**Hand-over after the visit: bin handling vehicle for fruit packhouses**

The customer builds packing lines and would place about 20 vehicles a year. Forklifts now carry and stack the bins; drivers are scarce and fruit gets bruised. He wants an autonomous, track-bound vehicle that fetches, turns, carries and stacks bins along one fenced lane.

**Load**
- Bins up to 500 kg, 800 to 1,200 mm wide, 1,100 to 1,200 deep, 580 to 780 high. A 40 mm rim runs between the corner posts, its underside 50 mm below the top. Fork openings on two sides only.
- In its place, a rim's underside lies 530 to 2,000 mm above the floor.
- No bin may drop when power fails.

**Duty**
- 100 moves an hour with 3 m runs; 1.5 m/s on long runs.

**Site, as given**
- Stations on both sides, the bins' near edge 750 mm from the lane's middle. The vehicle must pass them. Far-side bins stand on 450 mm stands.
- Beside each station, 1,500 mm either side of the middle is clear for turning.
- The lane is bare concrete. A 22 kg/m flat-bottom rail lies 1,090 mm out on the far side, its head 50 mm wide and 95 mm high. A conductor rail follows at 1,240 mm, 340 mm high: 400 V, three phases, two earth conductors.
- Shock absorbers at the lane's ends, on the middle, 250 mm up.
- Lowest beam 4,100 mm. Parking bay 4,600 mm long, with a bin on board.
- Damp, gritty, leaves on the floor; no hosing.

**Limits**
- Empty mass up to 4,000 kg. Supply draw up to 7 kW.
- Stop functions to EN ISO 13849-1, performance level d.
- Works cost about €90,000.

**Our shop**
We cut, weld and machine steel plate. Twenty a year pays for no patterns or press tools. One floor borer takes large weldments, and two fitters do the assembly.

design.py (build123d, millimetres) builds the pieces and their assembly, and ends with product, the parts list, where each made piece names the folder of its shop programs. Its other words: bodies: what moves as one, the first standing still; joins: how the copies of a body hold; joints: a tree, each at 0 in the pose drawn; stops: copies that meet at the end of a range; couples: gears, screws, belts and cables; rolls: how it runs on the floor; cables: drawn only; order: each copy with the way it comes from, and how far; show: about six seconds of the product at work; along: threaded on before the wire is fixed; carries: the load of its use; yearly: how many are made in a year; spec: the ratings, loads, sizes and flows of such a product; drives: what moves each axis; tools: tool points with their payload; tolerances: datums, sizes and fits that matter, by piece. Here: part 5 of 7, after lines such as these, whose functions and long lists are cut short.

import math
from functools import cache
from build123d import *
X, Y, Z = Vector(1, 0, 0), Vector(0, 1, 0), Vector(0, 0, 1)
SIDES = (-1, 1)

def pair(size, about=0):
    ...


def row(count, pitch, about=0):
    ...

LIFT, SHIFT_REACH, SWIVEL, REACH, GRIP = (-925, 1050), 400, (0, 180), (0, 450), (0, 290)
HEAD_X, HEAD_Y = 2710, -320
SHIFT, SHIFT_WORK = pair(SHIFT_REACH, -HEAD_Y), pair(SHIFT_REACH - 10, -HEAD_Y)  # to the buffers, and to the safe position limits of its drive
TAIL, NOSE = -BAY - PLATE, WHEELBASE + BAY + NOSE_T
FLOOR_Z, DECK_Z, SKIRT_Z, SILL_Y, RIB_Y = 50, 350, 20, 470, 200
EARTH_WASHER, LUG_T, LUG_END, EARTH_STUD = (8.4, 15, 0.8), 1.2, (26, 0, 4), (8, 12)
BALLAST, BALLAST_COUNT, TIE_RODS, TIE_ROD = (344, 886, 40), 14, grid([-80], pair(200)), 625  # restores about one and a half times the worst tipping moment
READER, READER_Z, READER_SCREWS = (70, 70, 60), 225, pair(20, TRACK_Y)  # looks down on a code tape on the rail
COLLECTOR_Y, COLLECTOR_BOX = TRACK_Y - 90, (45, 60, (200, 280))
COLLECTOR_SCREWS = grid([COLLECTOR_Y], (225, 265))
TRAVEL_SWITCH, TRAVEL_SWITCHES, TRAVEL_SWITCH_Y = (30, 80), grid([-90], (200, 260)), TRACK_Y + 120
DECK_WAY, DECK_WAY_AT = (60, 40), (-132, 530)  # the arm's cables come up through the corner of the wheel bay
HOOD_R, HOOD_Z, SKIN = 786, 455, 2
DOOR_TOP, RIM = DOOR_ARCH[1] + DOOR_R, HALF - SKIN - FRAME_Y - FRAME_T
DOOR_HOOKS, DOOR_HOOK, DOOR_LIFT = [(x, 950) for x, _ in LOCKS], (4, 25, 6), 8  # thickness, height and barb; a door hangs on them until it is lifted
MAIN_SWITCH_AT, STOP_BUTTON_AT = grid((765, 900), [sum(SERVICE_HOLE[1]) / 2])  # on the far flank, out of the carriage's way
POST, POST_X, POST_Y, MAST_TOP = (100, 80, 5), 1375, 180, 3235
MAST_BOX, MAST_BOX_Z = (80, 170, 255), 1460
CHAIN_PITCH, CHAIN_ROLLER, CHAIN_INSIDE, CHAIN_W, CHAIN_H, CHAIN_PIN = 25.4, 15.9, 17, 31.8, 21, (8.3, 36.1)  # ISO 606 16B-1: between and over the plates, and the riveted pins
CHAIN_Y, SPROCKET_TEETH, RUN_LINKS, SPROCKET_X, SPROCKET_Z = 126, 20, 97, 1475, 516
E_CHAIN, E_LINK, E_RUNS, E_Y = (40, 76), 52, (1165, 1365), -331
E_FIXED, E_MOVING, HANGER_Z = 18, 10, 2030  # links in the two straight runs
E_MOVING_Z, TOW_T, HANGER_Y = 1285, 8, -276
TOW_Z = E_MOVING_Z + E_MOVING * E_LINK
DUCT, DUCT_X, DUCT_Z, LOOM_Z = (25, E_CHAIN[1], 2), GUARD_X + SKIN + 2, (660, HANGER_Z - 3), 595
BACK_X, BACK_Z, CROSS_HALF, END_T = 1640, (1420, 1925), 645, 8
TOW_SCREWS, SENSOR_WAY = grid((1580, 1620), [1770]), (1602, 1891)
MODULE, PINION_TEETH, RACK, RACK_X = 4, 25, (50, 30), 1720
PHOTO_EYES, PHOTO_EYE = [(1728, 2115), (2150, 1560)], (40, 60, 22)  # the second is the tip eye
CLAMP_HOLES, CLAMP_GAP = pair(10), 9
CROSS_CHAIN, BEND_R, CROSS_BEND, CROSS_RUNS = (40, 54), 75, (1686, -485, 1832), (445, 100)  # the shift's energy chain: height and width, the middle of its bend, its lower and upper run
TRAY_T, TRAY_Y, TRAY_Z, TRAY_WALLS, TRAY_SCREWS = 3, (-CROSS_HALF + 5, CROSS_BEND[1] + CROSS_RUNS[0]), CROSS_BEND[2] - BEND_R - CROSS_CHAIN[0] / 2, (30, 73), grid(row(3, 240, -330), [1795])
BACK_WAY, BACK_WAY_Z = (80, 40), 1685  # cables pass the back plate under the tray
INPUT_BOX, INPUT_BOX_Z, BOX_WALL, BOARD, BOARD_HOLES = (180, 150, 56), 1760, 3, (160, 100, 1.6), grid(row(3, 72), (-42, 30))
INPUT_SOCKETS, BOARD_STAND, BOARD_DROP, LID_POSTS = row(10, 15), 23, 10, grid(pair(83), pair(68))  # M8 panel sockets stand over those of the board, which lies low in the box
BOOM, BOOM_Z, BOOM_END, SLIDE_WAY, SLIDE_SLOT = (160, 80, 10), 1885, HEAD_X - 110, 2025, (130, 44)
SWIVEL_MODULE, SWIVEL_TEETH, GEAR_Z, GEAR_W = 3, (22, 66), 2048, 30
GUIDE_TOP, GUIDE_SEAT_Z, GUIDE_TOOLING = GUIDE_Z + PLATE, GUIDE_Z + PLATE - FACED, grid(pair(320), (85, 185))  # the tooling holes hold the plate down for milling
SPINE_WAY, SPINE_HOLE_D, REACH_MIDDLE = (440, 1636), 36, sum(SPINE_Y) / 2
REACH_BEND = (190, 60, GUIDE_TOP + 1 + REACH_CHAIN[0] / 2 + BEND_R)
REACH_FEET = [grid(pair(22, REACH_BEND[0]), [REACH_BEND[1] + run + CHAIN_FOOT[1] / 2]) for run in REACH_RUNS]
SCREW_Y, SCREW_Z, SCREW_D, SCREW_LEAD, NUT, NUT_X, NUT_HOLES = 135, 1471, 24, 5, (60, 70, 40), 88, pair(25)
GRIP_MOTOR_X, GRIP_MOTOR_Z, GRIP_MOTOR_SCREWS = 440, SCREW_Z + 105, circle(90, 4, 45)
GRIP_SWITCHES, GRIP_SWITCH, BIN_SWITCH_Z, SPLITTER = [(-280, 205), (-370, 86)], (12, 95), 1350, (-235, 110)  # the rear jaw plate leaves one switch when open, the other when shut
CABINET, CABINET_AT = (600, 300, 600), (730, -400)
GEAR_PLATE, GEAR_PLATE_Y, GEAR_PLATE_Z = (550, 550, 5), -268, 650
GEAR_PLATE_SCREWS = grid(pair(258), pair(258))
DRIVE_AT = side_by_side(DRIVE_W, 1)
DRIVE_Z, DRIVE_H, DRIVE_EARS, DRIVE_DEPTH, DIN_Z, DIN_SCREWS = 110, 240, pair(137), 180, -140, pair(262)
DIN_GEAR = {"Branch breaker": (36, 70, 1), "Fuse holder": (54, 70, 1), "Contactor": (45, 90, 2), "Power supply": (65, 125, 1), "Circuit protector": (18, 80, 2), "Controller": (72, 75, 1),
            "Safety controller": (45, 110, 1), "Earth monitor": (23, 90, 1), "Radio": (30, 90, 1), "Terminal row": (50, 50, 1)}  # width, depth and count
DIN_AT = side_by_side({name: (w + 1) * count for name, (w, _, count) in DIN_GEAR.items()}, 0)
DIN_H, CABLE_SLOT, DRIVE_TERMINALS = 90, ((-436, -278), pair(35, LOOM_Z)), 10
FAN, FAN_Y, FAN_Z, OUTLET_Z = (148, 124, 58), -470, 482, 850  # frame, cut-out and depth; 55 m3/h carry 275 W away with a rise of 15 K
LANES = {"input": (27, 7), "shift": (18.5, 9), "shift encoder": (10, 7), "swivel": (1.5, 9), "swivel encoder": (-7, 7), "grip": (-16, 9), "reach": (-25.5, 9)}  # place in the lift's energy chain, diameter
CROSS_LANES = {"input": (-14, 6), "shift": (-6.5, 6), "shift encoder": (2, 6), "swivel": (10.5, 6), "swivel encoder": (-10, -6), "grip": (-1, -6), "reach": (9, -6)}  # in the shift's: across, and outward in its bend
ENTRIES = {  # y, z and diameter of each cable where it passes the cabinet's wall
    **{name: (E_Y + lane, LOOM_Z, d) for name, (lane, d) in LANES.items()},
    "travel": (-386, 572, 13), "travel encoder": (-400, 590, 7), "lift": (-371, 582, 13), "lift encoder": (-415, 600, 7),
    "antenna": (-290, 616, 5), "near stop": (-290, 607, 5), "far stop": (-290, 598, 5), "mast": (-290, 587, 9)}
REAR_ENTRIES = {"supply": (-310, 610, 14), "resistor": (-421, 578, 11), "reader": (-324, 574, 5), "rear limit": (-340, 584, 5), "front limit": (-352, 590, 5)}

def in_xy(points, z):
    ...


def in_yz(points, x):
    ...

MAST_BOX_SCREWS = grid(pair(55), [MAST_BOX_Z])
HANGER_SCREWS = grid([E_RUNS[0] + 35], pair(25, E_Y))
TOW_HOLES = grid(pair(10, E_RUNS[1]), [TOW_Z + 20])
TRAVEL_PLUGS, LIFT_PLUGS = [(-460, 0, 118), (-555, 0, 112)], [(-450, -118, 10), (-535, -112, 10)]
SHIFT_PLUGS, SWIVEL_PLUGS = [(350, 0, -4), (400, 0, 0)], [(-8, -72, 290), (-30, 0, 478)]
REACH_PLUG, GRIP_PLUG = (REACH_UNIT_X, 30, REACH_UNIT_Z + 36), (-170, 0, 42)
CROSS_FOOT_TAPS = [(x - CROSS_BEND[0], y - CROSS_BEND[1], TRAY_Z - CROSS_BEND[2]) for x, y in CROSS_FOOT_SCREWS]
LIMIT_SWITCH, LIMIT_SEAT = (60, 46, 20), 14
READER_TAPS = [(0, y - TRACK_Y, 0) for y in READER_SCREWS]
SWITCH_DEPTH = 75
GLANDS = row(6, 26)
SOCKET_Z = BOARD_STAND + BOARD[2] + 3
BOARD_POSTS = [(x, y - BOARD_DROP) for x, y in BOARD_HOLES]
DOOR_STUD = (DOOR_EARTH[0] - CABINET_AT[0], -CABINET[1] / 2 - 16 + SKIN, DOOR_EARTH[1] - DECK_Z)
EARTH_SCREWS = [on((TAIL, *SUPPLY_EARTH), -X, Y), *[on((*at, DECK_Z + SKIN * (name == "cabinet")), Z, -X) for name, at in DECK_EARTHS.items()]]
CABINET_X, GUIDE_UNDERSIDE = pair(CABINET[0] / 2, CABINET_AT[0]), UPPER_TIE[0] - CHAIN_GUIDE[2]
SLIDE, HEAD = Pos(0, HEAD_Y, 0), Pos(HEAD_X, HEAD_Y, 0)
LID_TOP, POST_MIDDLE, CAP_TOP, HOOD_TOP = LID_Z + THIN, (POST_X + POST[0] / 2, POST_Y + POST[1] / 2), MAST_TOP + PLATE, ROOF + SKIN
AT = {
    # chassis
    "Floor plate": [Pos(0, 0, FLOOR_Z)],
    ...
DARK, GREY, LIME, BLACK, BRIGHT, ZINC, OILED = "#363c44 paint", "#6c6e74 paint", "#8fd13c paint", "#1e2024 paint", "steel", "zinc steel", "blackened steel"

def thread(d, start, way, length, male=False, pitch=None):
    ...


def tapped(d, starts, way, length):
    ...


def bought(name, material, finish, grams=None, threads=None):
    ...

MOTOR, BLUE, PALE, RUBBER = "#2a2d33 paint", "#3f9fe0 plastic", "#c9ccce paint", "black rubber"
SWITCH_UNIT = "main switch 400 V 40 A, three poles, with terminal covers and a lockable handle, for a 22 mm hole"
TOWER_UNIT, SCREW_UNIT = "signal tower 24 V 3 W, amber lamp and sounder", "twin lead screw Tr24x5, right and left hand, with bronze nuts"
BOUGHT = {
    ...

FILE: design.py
    "Screw pulley": bought("toothed pulley 5M, 24 teeth, bore 14 with flat", "aluminium", "aluminium", None, tapped(5, [(0, 0, 6)], Z, 10)),
    "Grip belt": bought("toothed belt 315-5M-15", "rubber CR", RUBBER),
    "Energy chain fixed run": bought("energy chain 32 x 62 inside, R100: run at the fixed end, with steel bracket", "PA6-GF30", "#2b2b2e plastic", None, tapped(8, [(x - E_RUNS[0], y - E_Y, E_FIXED * E_LINK) for x, y in HANGER_SCREWS], -Z, 10)),
    "Energy chain moving run": bought("energy chain 32 x 62 inside, R100: run at the moving end, with steel bracket", "PA6-GF30", "#2b2b2e plastic", None, tapped(6, [(x - E_RUNS[1], E_CHAIN[1] / 2, z - E_MOVING_Z) for x, z in TOW_HOLES], -Y, 7)),
    "Shift chain": bought("energy chain 32 x 38 inside, R75, two shelves, with a steel foot and strain relief", "PA6-GF30", "#2b2b2e plastic", None, tapped(5, CROSS_FOOT_TAPS, Z, 7)),
    "Shift chain end": bought("moving end bracket with strain relief for the energy chain 32 x 38", "steel", OILED, 250),
    "Reach chain": bought("energy chain 20 x 25 inside, R75: bend and run at the fixed end, with a steel foot", "PA6-GF30", "#2b2b2e plastic"),
    "Reach chain end": bought("energy chain 20 x 25 inside, R75: run at the moving end, with a steel foot", "PA6-GF30", "#2b2b2e plastic"),
    "Photo eye": bought("photoelectric sensor 24 V PNP, M8 plug", "ABS", BLUE, 90),
    "Tip eye": bought("retro-reflective sensor 24 V PNP, M8 plug", "ABS", "#363c44 plastic", 90),
    "Bin sensor": bought("photoelectric sensor 24 V PNP, lens on its narrow side, M8 plug", "ABS", "#363c44 plastic", 90),
    "Distance sensor": bought("laser distance sensor 24 V with switching output", "zinc", BLUE, 400),
    "Stack sensor": bought("photoelectric sensor 24 V PNP with background suppression, on its bracket", "zinc", BLUE, 350),
    "Limit switch": bought("inductive safety limit switch 24 V, two channels, range 8", "zinc", PALE, 200),
    "Grip switch": bought("inductive proximity switch M12 24 V PNP, range 6", "brass", "chrome", 40, [thread(12, (0, 0, 0), Z, 80, True, 1)]),
    "Splitter": bought("passive sensor splitter 24 V, three ports", "PA6", "black plastic", 90),
    "Code reader": bought("code tape reader 24 V for the place along the track, range 100", "aluminium", MOTOR, 300, tapped(6, READER_TAPS, X, 12)),
    "Stop button": bought("emergency stop button 22 mm, two contacts 24 V", "PA6", "#d0201a plastic", 80, [thread(22, (0, 0, 0), -Z, 45, True, 1.5)]),
    "Stop shroud": bought("guard collar for a 22 mm stop button", "PA6", "#3a3032 plastic"),
    "Grip switch nut": bought("lock nut M12x1", "brass", "chrome", None, [thread(12, (0, 0, 0), Z, 4, pitch=1)]),
    "Stop button nut": bought("ring nut M22x1.5", "PA6", "black plastic", None, [thread(22, (0, 0, 0), Z, 8, pitch=1.5)]),
    "Door lock": bought("screw lock M8 for panels, with hexagon drive", "zinc", "#2c3a2c paint", None, [thread(8, (0, 0, -RIM - SKIN + 4), -Z, 14, True)]),
    "Tower base": bought(TOWER_UNIT, "PC", "black plastic", 80, [thread(10, (0, 0, 0), -Z, 16, True)]),
    "Tower lamp": bought(TOWER_UNIT, "PC", "#ffc61a plastic", 90),
    "Tower sounder": bought(TOWER_UNIT, "PC", "#5a3f3c plastic", 90),
    "Antenna": bought("WLAN puck antenna with M16 stud", "ASA", "black plastic", 120, [thread(16, (0, 0, 0), -Z, 16, True)]),
    "Guard grommet": bought("cable grommet 28 for a cable of 11", "rubber EPDM", RUBBER),
    "Cable entry": bought("split cable entry plate 158 x 70 for 15 cables", "rubber EPDM", RUBBER),
    "Supply entry": bought("split cable entry plate 158 x 70 for 5 cables", "rubber EPDM", RUBBER),
    "Filter fan": bought("filter fan 24 V 6 W, 55 m3/h, for a cut-out of 124", "ABS", "#d5d7d4 plastic", 600),
    "Outlet filter": bought("outlet filter for a cut-out of 124", "ABS", "#d5d7d4 plastic", 200),
    "Lid grommet": bought("cable grommet 36", "rubber EPDM", RUBBER),
    "Spine grommet": bought("cable grommet 36 for a wall of 6", "rubber EPDM", RUBBER),
    "Back grommet": bought("edge guard for a slot 80 x 40", "rubber EPDM", RUBBER),
    "Deck grommet": bought("edge guard for a slot 60 x 40", "rubber EPDM", RUBBER),
    "Slide grommet": bought("edge guard for a slot 130 x 44", "rubber EPDM", RUBBER),
    "Lead clip": bought("clamp for a lead of 5", "aluminium", "aluminium"),
    "Cable clamp": bought("cable clamp with a rubber lining, for cables of 5 to 9 side by side", "PA6", "black plastic"),
    "Collector": bought("current collector 400 V 40 A, three phases and two earth shoes", "PA6-GF30", "#55585e plastic", 2200, tapped(10, in_yz(COLLECTOR_SCREWS, 0), X, 18)),
    "Mast box": bought("terminal box 170 x 255 x 80 with glands, IP65", "aluminium", PALE, 1800, tapped(8, [(y, 0, 0) for y, _ in MAST_BOX_SCREWS], Z, 14)),
    "Input box": bought("die-cast box 180 x 150 x 59 with ten prewired M8 panel sockets, IP65", "aluminium", PALE, None, tapped(4, in_xy(LID_POSTS, INPUT_BOX[2]), -Z, 12) + tapped(3, in_xy(BOARD_POSTS, BOARD_STAND), -Z, 10)),
    "Input box lid": bought("lid of the die-cast box 180 x 150", "aluminium", PALE),
    "Cabinet": bought("control cabinet 600 x 600 x 300 with a lift-off door on two quarter-turn locks", "steel", PALE, None, tapped(8, [(u, GEAR_PLATE_Y - CABINET_AT[1], GEAR_PLATE_Z - DECK_Z + v) for u, v in GEAR_PLATE_SCREWS], Y, 15)),
    "Cabinet door": bought("control cabinet 600 x 600 x 300 with a lift-off door on two quarter-turn locks", "steel", PALE, None, [thread(EARTH_STUD[0], DOOR_STUD, Y, EARTH_STUD[1], True)]),
    "Supply module": bought("supply module 400 V 16 kW, 30 A, for a 565 V DC link, with mains filter, precharge and braking chopper", "aluminium", "#3b3f45 plastic", 3800),
    "Large servo drive": bought("servo drive for a 565 V DC link, 5.5 kW, 16 A, 40 A peak, with motor protection, safe torque off, safe speed and position limits, and brake output", "aluminium", "#3b3f45 plastic", 4500),
    "Small servo drive": bought("servo drive for a 565 V DC link, 1.5 kW, 4 A, 12 A peak, with motor protection, safe torque off, safe speed and position limits, and brake output", "aluminium", "#3b3f45 plastic", 2400),
    "DIN rail": bought("top-hat rail EN 60715 TH35-7.5", "steel", ZINC),
    "Main switch": bought(SWITCH_UNIT, "PA6", "black plastic", 250, [thread(22, (0, 0, 0), Z, 10, True, 1.5)]),
    "Main switch handle": bought(SWITCH_UNIT, "PA6", "#d0201a plastic", None, [thread(22, (0, 0, 0), Z, 12, pitch=1.5)]),
    "Branch breaker": bought("circuit breaker 400 V C4, two poles", "PA6", "#e4e6e6 plastic", 240),
    "Circuit protector": bought("electronic circuit protector 24 V, four channels of 1 to 6 A", "PC", "#8b9096 plastic", 100),
    "Earth monitor": bought("earth continuity monitor 24 V with a pilot input and a safety contact", "PC", "#55606a plastic", 150),
    "Fuse holder": bought("fuse holder with three fuses 400 V 32 A", "PA6", "#e4e6e6 plastic", 220),
    "Contactor": bought("safety contactor 400 V 32 A, coil 24 V", "PA6", "#8b9096 plastic", 450),
    "Power supply": bought("power supply 400 V to 24 V 20 A", "aluminium", "aluminium", 900),
    "Controller": bought("programmable controller 24 V with EtherCAT and RS-485", "PC", "#55606a plastic", 400),
    "Safety controller": bought("safety controller 24 V, two channels, with timed outputs and a safe fieldbus", "PC", "#f2c511 plastic", 250),
    "Radio": bought("WLAN client 24 V with antenna socket", "PC", "#55606a plastic", 200),
    "Terminal row": bought("terminal blocks 2.5 mm2, with earth terminals of 16 mm2", "PA6", "#8b9096 plastic", 150),
    "Braking resistor": bought("braking resistor 47 ohm 1 kW with thermal switch", "aluminium", "aluminium", 4200),
}


# ---- What moves together, and what holds it
def copies(*names):
    """Every copy of the pieces named."""
    return [copy for name in names for copy in ([f"{name}-{k + 1}" for k in range(len(AT[name]))] if name in AT else [name])]


def share(k, of, *names):
    """The copies that belong to the k-th of several like units, counted from 0."""
    return [copy for name in names for n, copy in enumerate(copies(name)) if n * of // len(AT[name]) == k]


def place(copy):
    name, number = copy.rsplit("-", 1)
    return AT[name][int(number) - 1]


def xyz(vector):
    return [round(v, 3) + 0 for v in Vector(vector)]


WHEEL_AXLES = ("Stub axle-1", "Half axle-1", "Stub axle-2", "Half axle-2")


def wheel_set(k):
    return share(k, 4, "Hub key", "Cone spacer", "Wheel shim", "Seal sleeve", "Hub", "Wheel core", "Tyre", "Wheel bolt", "Hub cap", "Hub screw") + copies("Wheel cone")[k::4]


CAM_SET = ("Guide stud", "Guide stud washer", "Guide stud nut")
STUD_SET = ("Track stud", "Stud washer", "Stud bolt")
JAW_PLATES = copies("Rear jaw plate", "Jaw plate")
JAW = ("Jaw screw", "Lead nut screw", "Rail block", "Lead nut", "Arm", "Arm tip", "Arm heel", "Hook bar", "Arm pad", "Pad facing", "Pad screw, thread lock")
ROLLERS = {  # name: the roller, the body that carries it, the slide that turns it, and its track
    **{f"mast roller {k + 1}": (f"Track roller-{k + 1}", "carriage", "lift", f"Mast channel-{k // 2 + 1}") for k in range(4)},
    **{f"thrust roller {k + 1}": (f"Guide roller-{k + 5}", "carriage", "lift", f"Thrust strip-{k // 2 + 1}") for k in range(4)},
    **{f"cross roller {k + 1}": (f"Track roller-{k + 5}", "slide", "shift", f"Cross channel-{k // 2 + 1}") for k in range(4)},
    **{f"weight roller {k + 1}": (f"Weight roller-{k + 1}", "slide", "shift", "Weight channel-1") for k in range(2)},
}
BODIES = {
    "frame": [],
    "front axle": copies("Half axle", "Gear key", "Travel output", "Coupling hub", "Coupling screw", "Coupling sleeve") + wheel_set(1) + wheel_set(3),
    "near rear wheel": ["Stub axle-1", *wheel_set(0)],
    "far rear wheel": ["Stub axle-2", *wheel_set(2)],
    **{f"guide roller {k + 1}": [copy] for k, copy in enumerate(share(0, 2, "Guide roller"))},
    "lift drive": copies("Lift output", "Sprocket", "Sprocket screw"),
    **{f"idler {k + 1}": [copy] for k, copy in enumerate(copies("Idler"))},
    "carriage": copies("Side plate", "Thrust bar", "Back plate", "Cross channel", "Weight channel", "Bar screw", "Bar dowel", "Rack", "Rack screw", "Rack dowel", "End plate", "End strut", "Sensor rail", "End screw", "Sling bolt",
                       "Shift buffer", "Photo eye", "Tip eye", "Photo eye screw", "Distance sensor", "Distance sensor screw", "Stack sensor", "Stack sensor bolt", "Chain anchor", "Anchor screw", "Chain keeper", "Keeper screw",
                       "Tow arm", "Tow screw", "Energy chain moving run", "Energy chain screw", "Input box", "Input box screw, thread lock", "Input board", "Board screw", "Input box lid", "Box lid screw", "Cable tray",
                       "Tray screw, thread lock", "Back grommet", "Shift chain", "Shift chain screw", "Sling lug-1", "Sling lug-2") + share(1, 2, *CAM_SET) + [c for name in STUD_SET for c in copies(name)[:4]],
    "slide": copies("Slide plate", "Roller bracket", "Cheek", "Motor shelf", "Boom", "Housing base", "Housing side", "Housing front", "Housing rear", "Drain plug", "Slide grommet", "Shift chain end", "Chain end screw",
                    "Flange bearing", "Flange bearing screw", "Flange dowel", "Flange diamond pin", "Shift gearmotor", "Shift motor screw", "Torque arm", "Torque bush", "Torque screw", "Weight stud", "Cartridge", "Cartridge screw", "Swivel seal",
                    "Swivel cup", "Housing lid", "Lid screw", "Lid dowel", "Stop block", "Lid grommet", "Cable clamp", "Cable clamp screw", "Swivel gearmotor", "Gearbox screw", "Grease nipple",
                    "Sling lug-3") + [c for name in STUD_SET for c in copies(name)[4:]],
    **{name: [roller] for name, (roller, *_) in ROLLERS.items()},
    "shift shaft": copies("Shift shaft", "Pinion key", "Shift key", "Shift pinion", "Shift pinion screw", "Bearing insert", "Insert screw", "Motor spacer", "Shift output"),
    "swivel pinion": copies("Swivel output", "Swivel pinion", "Swivel pinion screw"),
    "turret": copies("Swivel shaft", "Swivel cone", "Swivel key", "Swivel wheel", "Stop pin", "Locknut", "Neck", "Neck screw", "Neck plate", "Neck post", "Spine top", "Spine floor", "Spine side", "Spine drive side", "Spine grommet",
                     "Spine end", "Spine bulkhead", "Chain lug", "Reach rail", "Reach rail screw", "Reach unit", "Reach unit screw", "Reach chain") + share(1, 2, "Reach chain screw"),
    "gripper": copies("Guide plate", "Reach block", "Reach block screw", "Reach nut", "Reach nut screw", "Reach chain end", "Rail guard", "Rail guard screw, thread lock", "Back stop", "Motor bracket", "Shut stop", "Rail",
                      "Rail screw", "Screw support", "Screw bearing outer", "Support screw", "Grip motor", "Grip motor screw", "Grip belt", "Belt guard", "Guard screw", "Grip switch", "Grip switch nut", "Splitter",
                      "Splitter screw", "Bin sensor", "Bin sensor screw", "Lead clip", "Lead clip screw") + share(0, 2, "Reach chain screw"),
    "lead screw": copies("Lead screw", "Screw bearing inner", "Screw pulley", "Pulley screw-1"),
    "grip rotor": copies("Grip rotor", "Motor pulley", "Pulley screw-2"),
    "rear jaw": [JAW_PLATES[0], *share(0, 2, *JAW)],
    "front jaw": [JAW_PLATES[1], *share(1, 2, *JAW)],
}


def to_all(how, first, *others):
    return [[a, b, how] for a in copies(first) for b in copies(*others)]


def each(how, first, *others):
    """Joins like units one to one: each copy of the first piece to its share of the others."""
    return [[a, b, how] for k, a in enumerate(copies(first)) for b in share(k, len(AT[first]), *others)]


SPINE_WALLS = ("Spine side", "Spine drive side", "Spine end", "Spine bulkhead")
JOINS = [
    *to_all("weld", "Floor plate", "Tail plate", "Nose plate", "Bay rib", "Axle plate", "Sill plate"),
    *to_all("weld", "Deck plate", "Tail plate", "Nose plate", "Bay rib", "Axle plate", "Sill plate", "Mast seat", "Side frame", "Mast guard"),
    *each("weld", "Axle plate", "Bay rib"), *each("weld", "Sill plate", "Bay rib"),
    *to_all("weld", "Rear guide arm", "Switch bracket", *share(0, 2, "Roller pad")), *to_all("weld", "Front guide arm", *share(1, 2, "Roller pad")),
    *to_all("weld", "Side frame", "Deck tube", "Brace tube", "Tail tube", "Mast guard"), *each("weld", "Side frame", "Nose panel", "Nose cap"),
    *to_all("weld", "Brace tube", "Brace pad"), *to_all("weld", "Mast guard", "Cable duct"),
    *to_all("weld", "Hood", "Hood skirt"), *to_all("weld", "Middle deck", "Skirt strip"), *to_all("weld", "Switch panel", "Earth stud"),
    *each("weld", "Door skin", "Door rim", "Door sill", "Lock sleeve", "Door hook"),
    *to_all("weld", "Mast foot", "Mast post", "Mast channel"), *each("weld", "Mast post", "Mast channel", "Post top"),
    *to_all("weld", "Mast post", "Head plate", "Upper tie", "Brace tie", "Box tie"), *to_all("weld", "Mast channel", "Head plate", "Box tie"),
    *each("weld", "Fork bridge", "Idler lug"), *to_all("weld", "Brace tie", "Chain hanger"),
    *each("weld", "Brace", "Brace foot", "Brace head"),
    *to_all("weld", "Side plate", "Thrust bar", "Back plate", "Cross channel"), *to_all("weld", "Back plate", "Cross channel"), *each("weld", "End plate", "End strut", "Sensor rail"), *each("weld", "End strut", "Sensor rail"),
    *to_all("weld", "Slide plate", "Roller bracket", "Cheek", "Boom"), *to_all("weld", "Cheek", "Roller bracket", "Boom", "Motor shelf", "Housing rear"), *to_all("weld", "Boom", "Housing base", "Housing rear"),
    *to_all("weld", "Housing base", "Housing side", "Housing front", "Housing rear"), *to_all("weld", "Housing side", "Housing front", "Housing rear"), *to_all("weld", "Housing lid", "Stop block"),
    *to_all("weld", "Spine floor", *SPINE_WALLS[:3], "Spine bulkhead-2"),  # the bulkhead under the neck is welded to the top and the sides; the floor shuts it in
    *to_all("weld", "Spine top", *SPINE_WALLS, "Neck", "Neck post"), *to_all("weld", "Spine side", *SPINE_WALLS[2:]), *to_all("weld", "Spine drive side", *SPINE_WALLS[2:], "Chain lug"),
    *to_all("weld", "Neck plate", "Neck", "Neck post"), *to_all("weld", "Guide plate", "Back stop", "Motor bracket"), *each("weld", "Arm", "Arm tip", "Arm heel", "Hook bar"),
    *[[arm, plate, "weld"] for arm, plate in zip(copies("Arm"), JAW_PLATES)], *to_all("weld", "Cross channel-2", "Sling lug-1", "Sling lug-2"), *to_all("weld", "Housing side-2", "Sling lug-3"),
    *each("glue", "Wheel core", "Tyre"),  # the tread is cast on a bonding agent and cures on the core
    *each("glue", "Arm pad", "Pad facing"), *each("glue", "Skirt strip", "Rating plate"),
    *[[axle, hub, "press"] for axle, hub in zip(WHEEL_AXLES, copies("Hub"))],
    # Seals, bushes and bearing rings have their interference in their tolerances, and are drawn at their nominal sizes
    *[[axle, cone, "press"] for k, axle in enumerate(WHEEL_AXLES) for cone in copies("Wheel cone")[k::4]],
    *[[housing, copy, "press"] for k, housing in enumerate(copies("Wheel housing")) for copy in copies("Wheel seal", "Wheel cup")[k::4]], *to_all("press", "Cartridge", "Swivel seal", "Swivel cup"),
    *to_all("press", "Torque arm", "Torque bush"), *to_all("press", "Lead screw", "Screw bearing inner"),
    *to_all("press", "Mast foot", "Foot dowel"), *to_all("press", "Nose plate", "Drive plate dowel"), *to_all("press", "Weight channel", "Bar dowel"), *each("press", "Cross channel", "Rack dowel"),
    *each("press", "Roller bracket", "Flange dowel", "Flange diamond pin"), *each("press", "Housing side", "Lid dowel"), ["Swivel wheel-1", "Stop pin-1", "press"], ["Guide plate-1", "Shut stop-1", "press"],
    *to_all("snap", "DIN rail", *DIN_GEAR), *to_all("snap", "Deck plate", "Deck grommet"), *to_all("snap", "Housing lid", "Lid grommet"), *to_all("snap", "Spine drive side", "Spine grommet"),
    *to_all("snap", "Back plate", "Back grommet"), *to_all("snap", "Slide plate", "Slide grommet"),
    *to_all("snap", "Mast guard", "Guard grommet"), *to_all("snap", "Cabinet", "Cable entry", "Supply entry", "Filter fan", "Outlet filter"),
]


def joint(name, kind, base, copy, axis, span=None, moves=None):
    """A joint through the origin of one of its copies."""
    return {"name": name, "type": kind, "on": base, "moves": moves or name, "at": xyz(place(copy).position), "axis": xyz(axis), **({"range": list(span)} if span else {})}


def own_z(copy):
    return place(copy).z_axis.direction


JOINTS = [
    joint("travel", "hinge", "frame", "Travel output-1", Y, moves="front axle"),
    joint("near rear wheel", "hinge", "frame", "Stub axle-1", Y),
    joint("far rear wheel", "hinge", "frame", "Stub axle-2", Y),
    *[joint(f"guide roller {k + 1}", "hinge", "frame", copy, Z) for k, copy in enumerate(share(0, 2, "Guide roller"))],
    joint("lift", "slide", "frame", "Track roller-1", Z, LIFT, "carriage"),
    joint("lift drive", "hinge", "frame", "Lift output-1", -Y),
    *[joint(f"idler {k + 1}", "hinge", "frame", copy, -Y) for k, copy in enumerate(copies("Idler"))],
    joint("shift", "slide", "carriage", "Weight roller-1", Y, SHIFT, "slide"),
    joint("shift shaft", "hinge", "slide", "Shift shaft-1", Z),
    *[joint(name, "hinge", base, roller, own_z(roller)) for name, (roller, base, _, _) in ROLLERS.items()],
    joint("swivel", "hinge", "slide", "Swivel shaft-1", -Z, SWIVEL, "turret"),
    joint("swivel pinion", "hinge", "slide", "Swivel output-1", -Z),
    joint("reach", "slide", "turret", "Reach block-1", Y, REACH, "gripper"),
    joint("grip", "slide", "gripper", "Lead nut-2", X, GRIP, "front jaw"),
    joint("rear jaw", "slide", "gripper", "Lead nut-1", -X, GRIP),
    joint("lead screw", "hinge", "gripper", "Lead screw-1", X),
    joint("grip rotor", "hinge", "gripper", "Grip rotor-1", X),
]
STOPS = [{"joint": name, "at": at, "between": [a, b]} for name, at, a, b in (
    ("lift", LIFT[0], "Side plate-1", "Mast buffer-1"), ("lift", LIFT[1], "Side plate-1", "Mast buffer-3"),
    ("shift", SHIFT[0], "Roller bracket-2", "Shift buffer-2"), ("shift", SHIFT[1], "Roller bracket-2", "Shift buffer-4"),
    ("reach", REACH[0], "Reach nut-1", "Reach unit-1"), ("reach", REACH[1], "Reach nut-1", "Reach unit-1"),
    ("grip", GRIP[0], "Jaw plate-1", "Shut stop-1"), ("grip", GRIP[1], "Lead nut-2", "Screw support-2"))]
CHAIN_RATIO = 360 / (SPROCKET_TEETH * CHAIN_PITCH)  # degrees of a sprocket for a millimetre of chain
COUPLES = [
    *[{"follows": "lift drive", "drive": "lift", "ratio": CHAIN_RATIO, "between": [f"Sprocket-{k}", f"Chain anchor-{k}"], "belt": f"Lift chain-{k}"} for k in (1, 2)],
    *[{"follows": f"idler {k}", "drive": "lift drive", "between": [f"Idler-{k}", f"Sprocket-{k}"], "belt": f"Lift chain-{k}"} for k in (1, 2)],
    {"follows": "shift shaft", "drive": "shift", "ratio": math.degrees(2 / MODULE / PINION_TEETH), "between": ["Shift pinion-1", "Rack-1"]},
    {"follows": "swivel pinion", "drive": "swivel", "ratio": -SWIVEL_TEETH[1] / SWIVEL_TEETH[0], "between": ["Swivel pinion-1", "Swivel wheel-1"]},
    {"follows": "lead screw", "drive": "grip", "ratio": -360 / SCREW_LEAD, "between": ["Lead screw-1", "Lead nut-2"], "unit": True},
    {"follows": "rear jaw", "drive": "lead screw", "ratio": -SCREW_LEAD / 360, "between": ["Lead nut-1", "Lead screw-1"], "left": True, "unit": True},
    {"follows": "grip rotor", "drive": "lead screw", "between": ["Motor pulley-1", "Screw pulley-1"], "belt": "Grip belt-1"},
    *[{"follows": name, "drive": drive, "between": [roller, track], "friction": True} for name, (roller, _, drive, track) in ROLLERS.items()],
]


# ---- Order of assembly
def first(name):
    return {"put": copies(name)}


def put(way, travel, *names):
    return {"put": copies(*names), "from": xyz(way), "travel": travel}


def in_turn(way, travel, *names):
    return [put(way, travel, name) for name in names]


def by_path(moves, *names):
    return {"put": copies(*names), "path": [xyz(move) for move in moves]}


def fit(*names, travel=60, sign=1):
    """Screws and what else comes in along its own z axis, one step for each direction."""
    ways = {}
    for copy in copies(*names):
        ways.setdefault(tuple(xyz(own_z(copy) * sign)), []).append(copy)
    return [put(way, travel, *group) for way, group in ways.items()]


def bench(name, steps, *moves):
    """A group that is built aside, and its way out from its place."""
    return [{"group": name, "steps": steps}, by_path(moves, "@" + name)]


def coupling_steps(n, way):
    return [put(way, 65, f"Coupling hub-{n}"), *fit(f"Coupling screw-{n}", travel=20)]


def wheel_steps(k):
    """A wheel unit is built and set on the bench; a front one plugs its gear spindle onto the gearbox as it goes in."""
    out, n = own_z(f"Hub-{k + 1}"), k // 2 + 1

    def mine(name, outer=0):
        return f"{name}-{k + 1 + 4 * outer}"

    spindle = [put(X, 20, f"Gear key-{n}"), *coupling_steps(n + 2, -out), put(-out, 40, f"Coupling sleeve-{n}")] if k % 2 else []
    unit = [first(mine("Wheel housing")), put(-out, 45, mine("Wheel cup"), mine("Wheel cone")), put(-out, 20, mine("Wheel seal")), put(-out, 220, WHEEL_AXLES[k]), put(out, 180, mine("Cone spacer")),
            put(out, 135, mine("Wheel shim")), put(out, 135, mine("Wheel cup", 1), mine("Wheel cone", 1)), put(out, 110, mine("Wheel seal", 1)), put(out, 110, mine("Seal sleeve")), put(X, 20, mine("Hub key")),
            put(out, 110, mine("Hub")), *fit(mine("Hub cap")), *fit(mine("Hub screw")), *spindle]
    return [*bench(f"wheel unit {k + 1}", unit, out * 480), *fit(*share(k, 4, "Housing screw"), travel=150),
            *bench(f"wheel {k + 1}", [first(mine("Wheel core")), put(out, 110, mine("Tyre"))], out * 120),  # the tread is cast in place
            *fit(*share(k, 4, "Wheel bolt"))]


def fork_steps(k):
    def mine(*names):
        return share(k, 2, *names)

    lock, top = mine("Take-up nut")
    fork = [first(*mine("Fork bridge")), put(-Z, 20, *mine("Idler lug")), *fit(*mine("Take-up screw"), travel=240), put(Z, 80, lock), put(-Z, 140, *mine("Idler", "Idler sleeve")),
            *fit(*mine("Load pin"), travel=80), *fit(*mine("Load pin screw"))]
    return [*bench(f"fork {k + 1}", fork, -Z * 60, X * 250), put(Z, 80, top)]


def roller_steps(numbers):
    studs = [f"Track stud-{n}" if n <= 8 else f"Weight stud-{n - 8}" for n in numbers]
    return [*fit(*studs, *[stud.replace("stud", "roller") for stud in studs], travel=30), *fit(*[f"Stud washer-{n}" for n in numbers], travel=10), *fit(*[f"Stud bolt-{n}" for n in numbers], travel=35)]


def cam_steps(k, of, *aside):
    """The eccentric rollers of a guide arm, or those of the carriage; washer and nut go on from the side where there is no room behind."""
    steps = fit(*share(k, of, "Guide stud", "Guide roller"), travel=45, sign=-1)
    for name, off in zip(CAM_SET[1:], (21, 18)):
        mine = share(k, of, name)
        steps += [by_path([X * off, way], *mine[n::2]) for n, way in enumerate(aside)] or fit(*mine, travel=30)
    return steps


def earth_steps(n, *way):
    """Washer, lug, and the screw or nut of the n-th earth point."""
    screws = len(EARTH_SCREWS)
    stack = [f"Earth lock washer-{n}", f"Earth lug-{n}", f"Earth screw-{n}" if n <= screws else f"Earth nut-{n - screws}"]
    return [by_path(way or [own_z(copy) * 35], copy) for copy in stack]


def arm_steps():
    """Each guide arm is fitted out on the bench; the claws go on once it stands over the rail."""
    rear = [first("Rear guide arm"), put(X, 30, "Switch bracket", *share(0, 2, "Roller pad")), *cam_steps(0, 4), *fit("Travel switch", travel=100, sign=-1), *fit("Travel switch nut"),
            put(X, 30, "Collector"), *fit("Collector screw"), put(Z, 40, "Code reader"), *fit("Reader screw")]
    front = [first("Front guide arm"), put(-X, 30, *share(1, 2, "Roller pad")), *cam_steps(1, 4)]
    return [*bench("rear guide arm", rear, -X * 200), *bench("front guide arm", front, X * 100), *fit("Arm washer"), *fit("Arm bolt"), put(-X, 50, "Rail claw"), *fit("Claw bolt")]


def jaw_steps(k, s):
    def mine(*names):
        return share(k, 2, *names)

    return bench(f"jaw {k + 1}", [first(*mine("Arm")), put(Y, 20, *mine("Arm tip")), put(-Y, 20, *mine("Arm heel")), put(-Z, 20, *mine("Hook bar")), put(Z, 20, JAW_PLATES[k]),
                                  put(-X * s, 20, *mine("Arm pad")), put(-X * s, 20, *mine("Pad facing")), *fit(*mine("Pad screw, thread lock"))], -Z * 200)


def end_steps(k, s):
    sensors = share(k, 2, "Photo eye", "Tip eye", "Distance sensor") + copies("Stack sensor")[k:]
    screws = share(k, 2, "Photo eye screw", "Distance sensor screw", "Sling bolt") + (copies("Stack sensor bolt") if k == 0 else [])
    return bench(f"end {k + 1}", [first(f"End plate-{k + 1}"), *in_turn(Y * s, 50, f"Sensor rail-{k + 1}", f"End strut-{k + 1}"), *fit(*share(k, 2, "Shift buffer")), *fit(*sensors), *fit(*screws)], Y * s * 80)


CHASSIS_STEPS = [
    first("Floor plate"), put(Z, 300, "Axle plate", "Sill plate"), put(Z, 330, "Bay rib"), put(-X, 50, "Tail plate"), put(X, 50, "Nose plate"),
    *bench("deck", [first("Deck plate"), put(-Z, 30, "Mast seat")], Z * 100), put(Z, 100, "Side frame"),
    *bench("brace tube", [first("Brace tube"), put(Z, 30, "Brace pad")], Z * 150), put(Z, 150, "Deck tube", "Tail tube"), put(Z, 900, "Mast guard"), put(X, 50, "Cable duct"), put(X, 100, "Nose panel"), put(Z, 100, "Nose cap"),
    put(-Z, 150, "Wheel scraper"), *fit("Scraper bolt"), *fit("Guard grommet", "Deck grommet", travel=30), *fit("Drive plate dowel"),
    *bench("travel drive", [{"put": copies("Travel gearmotor", "Travel output")}, *coupling_steps(1, -Y), *coupling_steps(2, Y), put(X, 30, "Drive plate"), *fit("Travel bolt")], X * 820),
    *fit("Drive plate screw"), *[step for k in range(4) for step in wheel_steps(k)], *arm_steps(), *fit("Travel buffer"),
    *[by_path([Z * (660 - place(copy).position.Z), -X * 400], copy) for copy in copies("Ballast plate")], *fit("Tie rod", travel=TIE_ROD), *fit("Tie washer"), *fit("Tie nut"),
    *bench("cabinet", [first("Cabinet"), *bench("control gear", [first("Gear plate"), *fit("Supply module", "Large servo drive", "Small servo drive", "DIN rail"), *fit("Drive screw, thread lock"), *fit(*DIN_GEAR)], -Y * 300),
                       *fit("Gear plate screw, thread lock"), put(X, 70, "Cable entry", "Filter fan")], Z * 50, -Y * 400),
    by_path([-X * 30, Y * 450], "Supply entry"), by_path([-X * 100, Y * 450], "Outlet filter"), by_path([Z * 70, -Y * 300], "Cabinet screw, thread lock"),
    *earth_steps(2, Z * 70, -Y * 300), *bench("cabinet door", [first("Cabinet door"), *earth_steps(7)], Z * 50, -Y * 100), by_path([Z * 20, -Y * 300, X * 500], "Braking resistor"), *fit("Resistor screw, thread lock"),
    *earth_steps(1), *earth_steps(3), *earth_steps(4),
]
MAST_STEPS = [
    *bench("mast", [first("Mast foot"), *in_turn(Z, 50, "Mast post", "Mast channel", "Post top"), *in_turn(X, 220, "Box tie", "Head plate"), *in_turn(-X, 150, "Brace tie", "Chain hanger", "Upper tie"),
                    put(X, 80, "Thrust strip"), *fit("Strip screw")], Z * 900),
    *fit("Foot dowel"), *fit("Foot bolt", travel=70), by_path([Z * 45, X * 100], "Mast buffer-1", "Mast buffer-2"),
    *bench("lift drive", [{"put": copies("Lift gearmotor", "Lift output")}, put(-Y, 70, "Sprocket-1"), put(Y, 70, "Sprocket-2"), *fit("Sprocket screw", travel=20)], X * 720), by_path([Z * 320, X * 400], "Lift bolt"),
    put(-X, 120, "Chain guide"), *fit("Guide sleeve", travel=100), *fit("Guide washer"), *fit("Guide screw, thread lock", travel=115),
    *fit("Limit switch"), *fit("Limit switch screw"), put(-X, 120, "Mast box"), *fit("Mast box screw"),
]
SPINE_STEPS = [
    # The spine is built on its top, so that the seams under the neck are welded while the box is open; the floor is welded from below
    first("Spine top"), put(Z, 50, "Neck"), *bench("neck plate", [first("Neck plate"), put(-Z, 50, "Neck post")], Z * 120),
    put(-Z, 50, "Spine end", "Spine bulkhead"), put(-X, 30, "Spine side"), put(X, 30, "Spine drive side"), put(X, 30, "Chain lug"), put(-Z, 50, "Spine floor"),
    put(-Z, 80, "Reach rail"), *fit("Reach rail screw"), put(Y, 560, *share(1, 2, "Reach block")), put(-Y, 120, *share(0, 2, "Reach block")),
    put(X, 60, "Reach unit", "Reach nut"), *fit("Reach unit screw", travel=70), *fit("Spine grommet"), put(Z, 30, "Swivel shaft"), *fit("Neck screw"),
]

GRIPPER_STEPS = [
    *SPINE_STEPS, *bench("guide plate", [first("Guide plate"), put(-Z, 30, "Back stop"), put(X, 60, "Motor bracket"), put(Z, 100, "Shut stop")], -Z * 150), *fit("Reach block screw", "Reach nut screw"),
    put(-Y, 30, "Rail guard"), *fit("Rail guard screw, thread lock"),
    put(-Z, 250, "Rail"), *fit("Rail screw"), *[put(X * s, 500, *share(n, 4, "Rail block")) for n, s in enumerate((-1, -1, 1, 1))],
    *bench("screw", [{"put": copies("Lead screw", "Lead nut")},
                     *[step for k, s in enumerate(SIDES) for step in bench(f"support {k + 1}", [first(f"Screw support-{k + 1}"), put(-X * s, 20, *share(k, 2, "Screw bearing outer", "Screw bearing inner"))], X * s * 120)]], -Z * 100),
    *fit("Support screw"), by_path([Z * 2, -X * 40, Z * 200], "Grip motor", "Grip rotor"), *fit("Grip motor screw"), put(X, 40, "Screw pulley"), *fit("Pulley screw-1"), put(X, 40, "Motor pulley"), *fit("Pulley screw-2"),
    {"put": copies("Grip belt"), "in_place": "threaded"},
    put(-Y, 450, "Reach chain", "Reach chain end"), *fit("Reach chain screw", travel=20),
    put(X, 50, "Belt guard"), *fit("Guard screw"), *fit("Grip switch", "Splitter", "Bin sensor", "Lead clip", travel=100), *fit("Grip switch nut", "Splitter screw", "Bin sensor screw", "Lead clip screw"),
    *[step for k, s in enumerate(SIDES) for step in jaw_steps(k, s)], *fit("Jaw screw", "Lead nut screw"),
]
SLIDE_STEPS = [
    first("Slide plate"), put(X, 50, "Boom"), put(-Z, 30, "Roller bracket-1"), put(Z, 30, "Roller bracket-2"), put(-Y, 150, "Cheek-1"), put(Y, 150, "Cheek-2"), put(Z, 30, "Motor shelf"),
    put(X, 300, "Housing base"), *in_turn(Z, 200, "Housing rear", "Housing front", "Housing side"), put(Y, 30, "Sling lug-3"), *fit("Drain plug", "Grease nipple", "Slide grommet", travel=30),
    *roller_steps(range(5, 11)), put(-X, 50, "Shift chain end"), *fit("Chain end screw"),
    *fit("Flange dowel", "Flange diamond pin"), *[by_path([own_z(unit[0]) * 20, -Y * 100], *unit) for unit in zip(copies("Flange bearing"), copies("Bearing insert"))], *fit("Flange bearing screw"),
    *bench("shift shaft", [first("Shift shaft"), put(X, 20, "Pinion key-2"), put(Z, 260, "Shift pinion-2"), *fit("Shift pinion screw-2"), put(Z, 160, "Motor spacer"), put(X, 20, "Shift key")], Z * 950),
    put(X, 20, "Pinion key-1"), put(-Z, 70, "Shift pinion-1"), *fit("Shift pinion screw-1", travel=20), *fit("Insert screw", travel=20),
    *bench("shift drive", [first("Torque arm"), put(Z, 30, "Torque bush"), put(Z, 30, "Shift gearmotor", "Shift output"), *fit("Shift motor screw")], Z * 160), *fit("Torque screw"),
    *bench("cartridge", [first("Cartridge"), put(-Z, 60, "Swivel cup-1", "Swivel cone-1"), put(-Z, 20, "Swivel seal"), put(Z, 40, "Swivel cup-2", "Swivel cone-2")], Z * 240), *fit("Cartridge screw"),
    *bench("gripper", GRIPPER_STEPS, -Z * 230), by_path([X * 10, Z * 90], "Swivel key"), *bench("swivel wheel", [first("Swivel wheel"), put(Z, 40, "Stop pin")], Z * 100), put(Z, 40, "Locknut"), *fit("Lid dowel"),
    *bench("swivel drive", [first("Housing lid"), put(-Z, 30, "Stop block"), put(Z, 90, "Swivel gearmotor", "Swivel output"), *fit("Gearbox screw"), put(-Z, 70, "Swivel pinion"), *fit("Swivel pinion screw"), *fit("Lid grommet")], Z * 80),
    *fit("Lid screw"), *fit("Cable clamp"), *fit("Cable clamp screw"),
]
CARRIAGE_STEPS = [
    first("Back plate"), put(-X, 100, "Side plate"), put(-X, 200, "Thrust bar"), put(X, 120, "Cross channel"), put(Z, 30, "Sling lug-1", "Sling lug-2"),
    put(X, 80, "Weight channel"), *fit("Bar screw"), *fit("Bar dowel"), *roller_steps(range(1, 5)), *cam_steps(1, 2, -Z * 120, Z * 120),
    put(-X, 80, "Input box"), *fit("Input box screw, thread lock"), *fit("Input board"), *fit("Board screw"), *fit("Input box lid"), *fit("Box lid screw"), *fit("Back grommet"),
    put(-X, 100, "Chain anchor"), *fit("Anchor screw"), put(X, 100, "Cable tray"), *fit("Tray screw, thread lock"), by_path([Z * 40, X * 100], "Shift chain"), by_path([-Z * 20, X * 100], "Shift chain screw"),
    *bench("slide", SLIDE_STEPS, -Y * 600), by_path([-X * 30, -Z * 100], "Rack-1"), by_path([Z * 31.5, -X * 30, Z * 100], "Rack-2"), *fit("Rack screw"), *fit("Rack dowel"),
    *[step for k, s in enumerate(SIDES) for step in end_steps(k, s)], *fit("End screw"),
]
ORDER = [
    *CHASSIS_STEPS, *MAST_STEPS, *bench("carriage", CARRIAGE_STEPS, Z * 2000),
    *[step for k in (1, 2) for step in bench(f"mast cap {k}", [first(f"Mast cap-{k}"), *fit(f"Mast buffer-{k + 2}")], Z * 80)], *fit("Cap screw"), *in_turn(Z, 30, "Tower base", "Tower lamp", "Tower sounder"),
    *fork_steps(0), *fork_steps(1), {"put": copies("Lift chain"), "in_place": "threaded"},
    *[by_path([-X * 40, -Y * s * CHAIN_Y, -X * 300], f"Chain keeper-{k + 1}") for k, s in enumerate(SIDES)], *fit("Keeper screw", travel=300),
    by_path([-Y * 100, Z * 300], "Energy chain fixed run"), *fit("Hanger screw"), by_path([Z * 5, -X * 450, Z * 100], "Front deck"),
    *bench("tow arm", [first("Tow arm"), put(-Y, 30, "Energy chain moving run"), *fit("Energy chain screw")], -Y * 120), *fit("Tow screw"),
    *[step for k in (1, 2) for step in bench(f"brace {k}", [first(f"Brace-{k}"), put(-Z, 20, f"Brace foot-{k}"), put(X, 20, f"Brace head-{k}")], Z * 30, -X * 300)],
    *fit("Brace foot bolt, thread lock", "Brace head bolt, thread lock", travel=36),
    *bench("hood", [first("Hood"), put(-Z, 30, "Hood skirt"), *fit("Earth bolt"), *earth_steps(6)], -X * 950), *fit("Hood screw, thread lock", travel=15),
    *bench("middle deck", [first("Middle deck"), put(-Z, 30, "Skirt strip"), *fit("Rating plate", "Stop shroud", "Antenna"), *fit("Stop button-1"), *fit("Antenna nut", "Stop button nut-1")],
           Z * 25, -Y * 10, (X + Z) * 45, -Y * 1250),
    *fit("Deck screw, thread lock", travel=15),
    *bench("switch panel", [first("Switch panel"), *fit("Earth stud"), *earth_steps(5), *fit("Stop button-2"), *fit("Stop button nut-2"), put(-Y, 20, "Main switch"), *fit("Main switch handle")], Y * 120),
    by_path([-Y * 2, -Z * 70, -Y * 50], "Service cover"), *fit("Cover screw, thread lock"),
    *[step for k, s in enumerate(SIDES)
      for step in bench(f"door {k + 1}", [first(f"Door skin-{k + 1}"), *[put(-Y * s, 30, *share(k, 2, name)) for name in ("Door sill", "Door rim", "Lock sleeve", "Door hook")]], Z * DOOR_LIFT, Y * s * 60)],
    *fit("Door lock"),
]


ORANGE, GREEN, LEAD, EARTH = "#f0662b plastic", "#3fae6a plastic", "#9aa0a6 plastic", "green and yellow plastic"


def cable(d, finish, *stretches):
    """A cable along corner points, each stretch on its body; a corner is rounded to six diameters, or to its fourth number, as far as the legs allow."""
    corners = [(body, Vector(*[*p][:3])) for body, *points in stretches for p in points]
    radii = [[*p, 6 * d][3] for _, *points in stretches for p in points]
    ways = [b - a for (_, a), (_, b) in zip(corners, corners[1:])]
    turns = [0, *[math.tan(math.radians(a.get_angle(b)) / 2) for a, b in zip(ways, ways[1:])], 0]
    room = [way.length / (a + b or 1) for way, a, b in zip(ways, turns, turns[1:])]
    through = [(*corners[0], ways[0].normalized())]
    for k, (body, corner) in enumerate(corners[1:-1]):
        back = min(room[k], room[k + 1], radii[k + 1]) * turns[k + 1]
        through += [(body, corner + way.normalized() * s * back, way.normalized()) for s, way in zip(SIDES, ways[k:k + 2])]
    through.append((*corners[-1], ways[-1].normalized()))
    through = [b for a, b in zip([None, *through], through) if a is None or (b[1] - a[1]).length > 1]
    return {"d": d, "finish": finish, "through": [[body, xyz(point), xyz(way)] for body, point, way in through]}


def on_copy(copy, point):
    return (place(copy) * Pos(point)).position


def plug_of(copy, size):
    return on_copy(copy, (0, -size[1] / 2 - 10, size[2] / 2))


DRIVE_X, DIN_X = ({name: CABINET_AT[0] + x for name, x in places.items()} for places in (DRIVE_AT, DIN_AT))
TERMINAL_Z, DRIVE_TOP = GEAR_PLATE_Z + DRIVE_Z - DRIVE_H / 2 - DRIVE_TERMINALS, GEAR_PLATE_Z + DRIVE_Z + DRIVE_H / 2
DIN_LOW, DIN_TOP = pair(DIN_H / 2, GEAR_PLATE_Z + DIN_Z)
SOCKETS_AT = [on_copy("Input box-1", (x, INPUT_BOX[1] / 2 + 8, SOCKET_Z)) for x in INPUT_SOCKETS[::-1]]  # from the near side
UP_X, DOWN_X, RISE_X, LOOP_Z = DUCT_X + 6, E_RUNS[0] + 9, E_RUNS[1] - 9, HANGER_Z - E_FIXED * E_LINK - 100


def up_the_mast(lane, x, z):
    """From a terminal in the cabinet through the duct and the energy chain to the carriage."""
    y = E_Y + lane
    return [("frame", (x, y, z), (x, y, LOOM_Z), (UP_X, y, LOOM_Z), (UP_X, y, HANGER_Z + 50), (DOWN_X, y, HANGER_Z + 50), (DOWN_X, y, LOOP_Z, 100), (RISE_X, y, LOOP_Z, 100)),
            ("carriage", (RISE_X, y, TOW_Z + 85), (1490, y, TOW_Z + 85))]


def to_the_slide(name, start):
    """Through the back plate, under the tray, round the shift's energy chain and up to the slot in the slide plate."""
    (lane, _), (across, out), (x, y, z) = LANES[name], CROSS_LANES[name], CROSS_BEND
    x, low, r, turn = x + across, BACK_WAY_Z + out, BEND_R + out, TRAY_Y[1] + 50 - out
    return [("carriage", (start, E_Y + lane, low), (x, E_Y + lane, low), (x, turn, low), (x, turn, z - r), (x, y - r, z - r, r), (x, y - r, z + r, r)), ("slide", (x, HEAD_Y - lane, z + r), (x, HEAD_Y - lane, SLIDE_WAY))]


def motor_cable(name, route):
    """From its drive to the slide; route gives the rest of the way for its lane."""
    lane, d = LANES[name]
    return cable(d, GREEN if "encoder" in name else ORANGE, *up_the_mast(lane, DRIVE_X[name.split()[0]], TERMINAL_Z), *to_the_slide(name, 1600), *route(lane))


def to_drive(name, x, low):
    """Up beside the cabinet at x, through its entry and to the drive's terminals."""
    (y, z, _), end = ENTRIES[name], DRIVE_X[name.split()[0]]
    return (x, y, low), (x, y, z, x - CABINET_X[1] - 6), (end, y, z), (end, y, TERMINAL_Z)


def from_rear(name, x, end, top):
    """Along the cabinet's rear wall at x, through its entry and to a terminal."""
    y, z, _ = REAR_ENTRIES[name]
    return (x, y, z), (end, y, z), (end, y, top)


def along_the_arm(d, z, x, bay, top):
    """Along the rear guide arm at the height z, into the wheel bay at the height bay, and up through the deck at x."""
    face, y = TAIL + d / 2 + 2, DECK_WAY_AT[1]
    return (face, 860, z), (face, 740, z), (x, 625, bay), (x, y, bay, 3.2 * d), (x, y, top)


def arm_lead(name, k, end, *start):
    """The k-th thin lead from the rear guide arm: past the ballast, and across to the cabinet."""
    x, top, run, z = DECK_WAY_AT[0] - 2 + 7 * k, 400 - 8 * k, 330 - 50 * k, REAR_ENTRIES[name][1]
    return cable(5, LEAD, ("frame", *start, *along_the_arm(5, 215 - 7 * k, x, 312, top), (run, DECK_WAY_AT[1], top), (run, 350, top), (run, 150, z), *from_rear(name, run, end, DIN_TOP)))


def to_shift_motor(lane, n):
    mouth = on_copy("Shift gearmotor-1", SHIFT_PLUGS[n])
    return "slide", (mouth.X, HEAD_Y - lane, SLIDE_WAY), (mouth.X, mouth.Y, SLIDE_WAY), mouth


def to_swivel_motor(lane, n):
    mouth, y = on_copy("Swivel gearmotor-1", SWIVEL_PLUGS[n]), HEAD_Y - lane
    return "slide", (2270, y, SLIDE_WAY), (2290, y, 2230), (mouth.X - 100, mouth.Y, 2180), (mouth.X - 70, mouth.Y, mouth.Z), mouth


def through_the_swivel(lane, x, y, z):
    """Over the housing, round the motor and down the hollow shaft; x and y are its place in the bore."""
    side, rise = (HEAD_Y + 70 - lane, 2270) if lane < 0 else (HEAD_Y + 78, 2100)
    low = LID_TOP + CLAMP_GAP / 2
    return [("slide", (rise, HEAD_Y - lane, SLIDE_WAY), (rise + 10, HEAD_Y - lane, 2185), (2410, side, low), (2560, side, low), (HEAD_X + x, side, z), (HEAD_X + x, HEAD_Y + y, z))]


def in_head(body, *points):
    return body, *[(HEAD_X + x, HEAD_Y + y, *rest) for x, y, *rest in points]


def along_the_spine(x, y, z, out):
    """From the neck through the spine and its grommet, to the place out along x."""
    way = SPINE_WAY[0] - x
    return in_head("turret", (x, y, z), (x, way, z), (out, way, z, 36))


def round_the_reach(across, *route):
    """Through the reach's energy chain to the gripper."""
    x, y, z = REACH_BEND
    x, end = x + across, REACH_FEET[1][0][1] + 35
    return [in_head("turret", (x, end, z + BEND_R), (x, y - BEND_R, z + BEND_R, BEND_R), (x, y - BEND_R, z - BEND_R, BEND_R)), in_head("gripper", *route)]


def out_of_the_box(socket, y):
    """From a socket of the input box through the nearer side plate, to y."""
    end, count = SOCKETS_AT[socket], socket if y < 0 else len(SOCKETS_AT) - 1 - socket
    z = row(6, 7, SENSOR_WAY[1])[count]
    return end, (end.X, end.Y, z), (end.X, y, z)


def sensor_lead(copy, size, socket, low, out):
    """From the input box behind the carriage to a sensor on an end plate."""
    plug = plug_of(copy, size)
    y = math.copysign(CROSS_HALF + out, plug.Y)
    return cable(5, LEAD, ("carriage", *out_of_the_box(socket, y), (SOCKETS_AT[socket].X, y, low), (plug.X - 45, y, low), (plug.X, plug.Y, low), plug))


def to_terminal(name, device="Terminal row"):
    """One of the thin leads that come down beside the cabinet to the top of a device; the lowest entry lies furthest out."""
    y, z, _ = ENTRIES[name]
    drop = ENTRIES["antenna"][1] - z
    end = DIN_X[device] + (drop - 22 if device == "Terminal row" else 0)
    return (CABINET_X[1] + 28 + drop, y, z), (end, y, z), (end, y, DIN_TOP)


def button_lead(copy, name, z):
    """Under the hood at the height z, and down beside the cabinet."""
    down, back = to_terminal(name), on_copy(copy, (0, 0, -105))
    return cable(5, LEAD, ("frame", on_copy(copy, (0, 0, -45)), *([back] if back.Y > 0 else []), (back.X, back.Y, z), (*down[0][:2], z), *down))


def to_main_switch(off):
    return (MAIN_SWITCH_AT[0] + off, 400, 700), on_copy("Main switch-1", (off, 0, -SWITCH_DEPTH - 108)), on_copy("Main switch-1", (off, 0, -SWITCH_DEPTH))


def gland(n):
    """Of the mast box, counted from the near side."""
    return on_copy("Mast box-1", (GLANDS[::-1][n], -MAST_BOX[2] / 2 - 20, 40))


def to_mast_box(n, z, *start):
    end = gland(n)
    return cable(5, LEAD, ("frame", *start, (POST_X - 12, start[-1][1], z), (POST_X - 12, end.Y, z), (end.X, end.Y, z), end))


def load_pin_lead(copy, n, s):
    """With slack for the take-up; it crosses between the chain's runs and follows the post down."""
    plug, end, post = on_copy(copy, Z * 36), gland(n), s * (POST_Y - 4)
    return cable(5, LEAD, ("frame", plug, plug - Y * s * 30, (1435, s * 25, 2840), (1435, post, 2800), (1435, post, 1245), (1435, end.Y, 1245), (end.X, end.Y, 1290), end))


def to_splitter(n, z, *start):
    x, y, top = SPLITTER[0] + row(3, 18)[n], SPLITTER[1], GUIDE_TOP + 30
    return cable(5, LEAD, in_head("gripper", *start, (*start[-1][:2], z), (x, y, z), (x, y, top)))


def jumper(d, a, b, z, loop, y, finish="black rubber"):
    return cable(d, finish, ("frame", (a, y, z), (a, y, z + loop), (b, y, z + loop), (b, y, z)))


def riser(d, a, b, y, finish="black rubber"):
    """From the top of a device on the rail to a module's terminals."""
    return cable(d, finish, ("frame", (a, y, DIN_TOP), (a, y, DIN_TOP + 16), (b, y, TERMINAL_Z - 22), (b, y, TERMINAL_Z)))


TRAVEL_AT, LIFT_AT = [on_copy("Travel gearmotor-1", p) for p in TRAVEL_PLUGS], [on_copy("Lift gearmotor-1", p) for p in LIFT_PLUGS]
SWITCH_AT, BIN_PLUG = [plug_of(copy, LIMIT_SWITCH) for copy in copies("Limit switch")], plug_of("Bin sensor-1", PHOTO_EYE) - HEAD.position
LUGS_AT = [on_copy(copy, LUG_END) for copy in copies("Earth lug")]
READER_PLUG = on_copy("Code reader-1", (READER[0] / 2, 0, READER[2] / 2 + 12))
GRIP_AT, LOW_RUN = Vector(GRIP_MOTOR_X, SCREW_Y, GRIP_MOTOR_Z) + GRIP_PLUG, REACH_BEND[2] - BEND_R
DRIVES_IN_ROW, DEVICES_IN_ROW = sorted(DRIVE_X.values()), sorted(place(copy).position.X for copy in copies(*DIN_GEAR))
POWER_IN_ROW, PHASES = DEVICES_IN_ROW[1:4], row(3, 8, -304)
PROTECTOR_X, COLLECTOR_END = [place(copy).position.X for copy in copies("Circuit protector")], COLLECTOR_Y - COLLECTOR_BOX[1] / 2
SWITCH_TAILS = [on_copy(copy, Z * TRAVEL_SWITCH[1]) for copy in copies("Travel switch")]
CABLES = [
    # supply, and the wiring of the cabinet
    cable(14, "black rubber", ("frame", (TAIL + 9, COLLECTOR_END, 240), *along_the_arm(14, 240, DECK_WAY_AT[0] - 17, 288, 440), (400, DECK_WAY_AT[1], 440), *to_main_switch(-12))),
    cable(14, "black rubber", ("frame", *to_main_switch(12)[::-1], (700, 300, 610), (300, 300, 610), *from_rear("supply", 300, DIN_X["Fuse holder"], DIN_TOP))),
    cable(6, EARTH, ("frame", (TAIL + 9, COLLECTOR_END, 268), (TAIL + 9, 900, 268), (LUGS_AT[0].X, 780, LUGS_AT[0].Z), LUGS_AT[0])),
    cable(6, EARTH, ("frame", (DIN_X["Terminal row"], -295, DIN_LOW), (DIN_X["Terminal row"], -295, 425), LUGS_AT[1] + (-45, 0, 50), LUGS_AT[1] - X * 45, LUGS_AT[1])),
    cable(6, EARTH, ("frame", LUGS_AT[4], LUGS_AT[4] - Z * 20, (LUGS_AT[4].X, LUGS_AT[2].Y, LUGS_AT[4].Z - 20), (LUGS_AT[4].X, LUGS_AT[2].Y, LUGS_AT[2].Z), LUGS_AT[2])),
    cable(6, EARTH, ("frame", LUGS_AT[5], LUGS_AT[5] - Z * 30, (100, LUGS_AT[3].Y, LUGS_AT[5].Z - 30), LUGS_AT[3] - X * 50, LUGS_AT[3])),
    cable(6, EARTH, ("frame", LUGS_AT[6], LUGS_AT[6] + X * 45, (DIN_X["Terminal row"] + 15, -303, LUGS_AT[6].Z), (DIN_X["Terminal row"] + 15, -303, DIN_LOW))),
    *[jumper(5, a, b, DIN_LOW, -22, y) for a, b in zip(POWER_IN_ROW, POWER_IN_ROW[1:]) for y in PHASES],
    *[riser(5, POWER_IN_ROW[-1], DRIVE_X["supply"], y) for y in PHASES],
    *[jumper(7, a + 8, b - 8, DRIVE_TOP, 30, y) for a, b in zip(DRIVES_IN_ROW, DRIVES_IN_ROW[1:]) for y in (-340, -420)],
    *[jumper(5, a + 8, b - 8, DRIVE_TOP, 22, -380, LEAD) for a, b in zip(DRIVES_IN_ROW, DRIVES_IN_ROW[1:])],
    jumper(4, DIN_X["Fuse holder"] - 10, DIN_X["Branch breaker"] + 8, DIN_LOW, -20, -282), jumper(4, DIN_X["Branch breaker"] - 8, DIN_X["Power supply"] - 15, DIN_LOW, -45, -282),
    *[jumper(4, a, b, DIN_LOW, -18, -282 - 6 * (k % 2), LEAD) for k, (a, b) in enumerate(zip(DEVICES_IN_ROW[4:], DEVICES_IN_ROW[5:]))],
    *[jumper(4, x, DIN_X["Safety controller"] - 12 * k, DIN_LOW, -60 + 10 * k, -330, LEAD) for k, x in enumerate(POWER_IN_ROW[1:])],
    riser(5, DIN_X["Safety controller"], DRIVE_X["travel"] - 30, -296, LEAD), riser(5, DIN_X["Controller"] - 25, DRIVE_X["lift"] - 25, -296, GREEN),
    *[riser(4, PROTECTOR_X[0], DRIVE_X[name] + x, y, LEAD) for name, x, y in (("supply", 22, -322), ("shift", 15, -317), ("lift", 20, -327), ("travel", 20, -332))],
    cable(5, LEAD, ("frame", (PROTECTOR_X[1], -325, DIN_LOW), (PROTECTOR_X[1], -325, 430), (920, FAN_Y + 59, 430), (CABINET_X[1] - FAN[2], FAN_Y + 59, 430))),
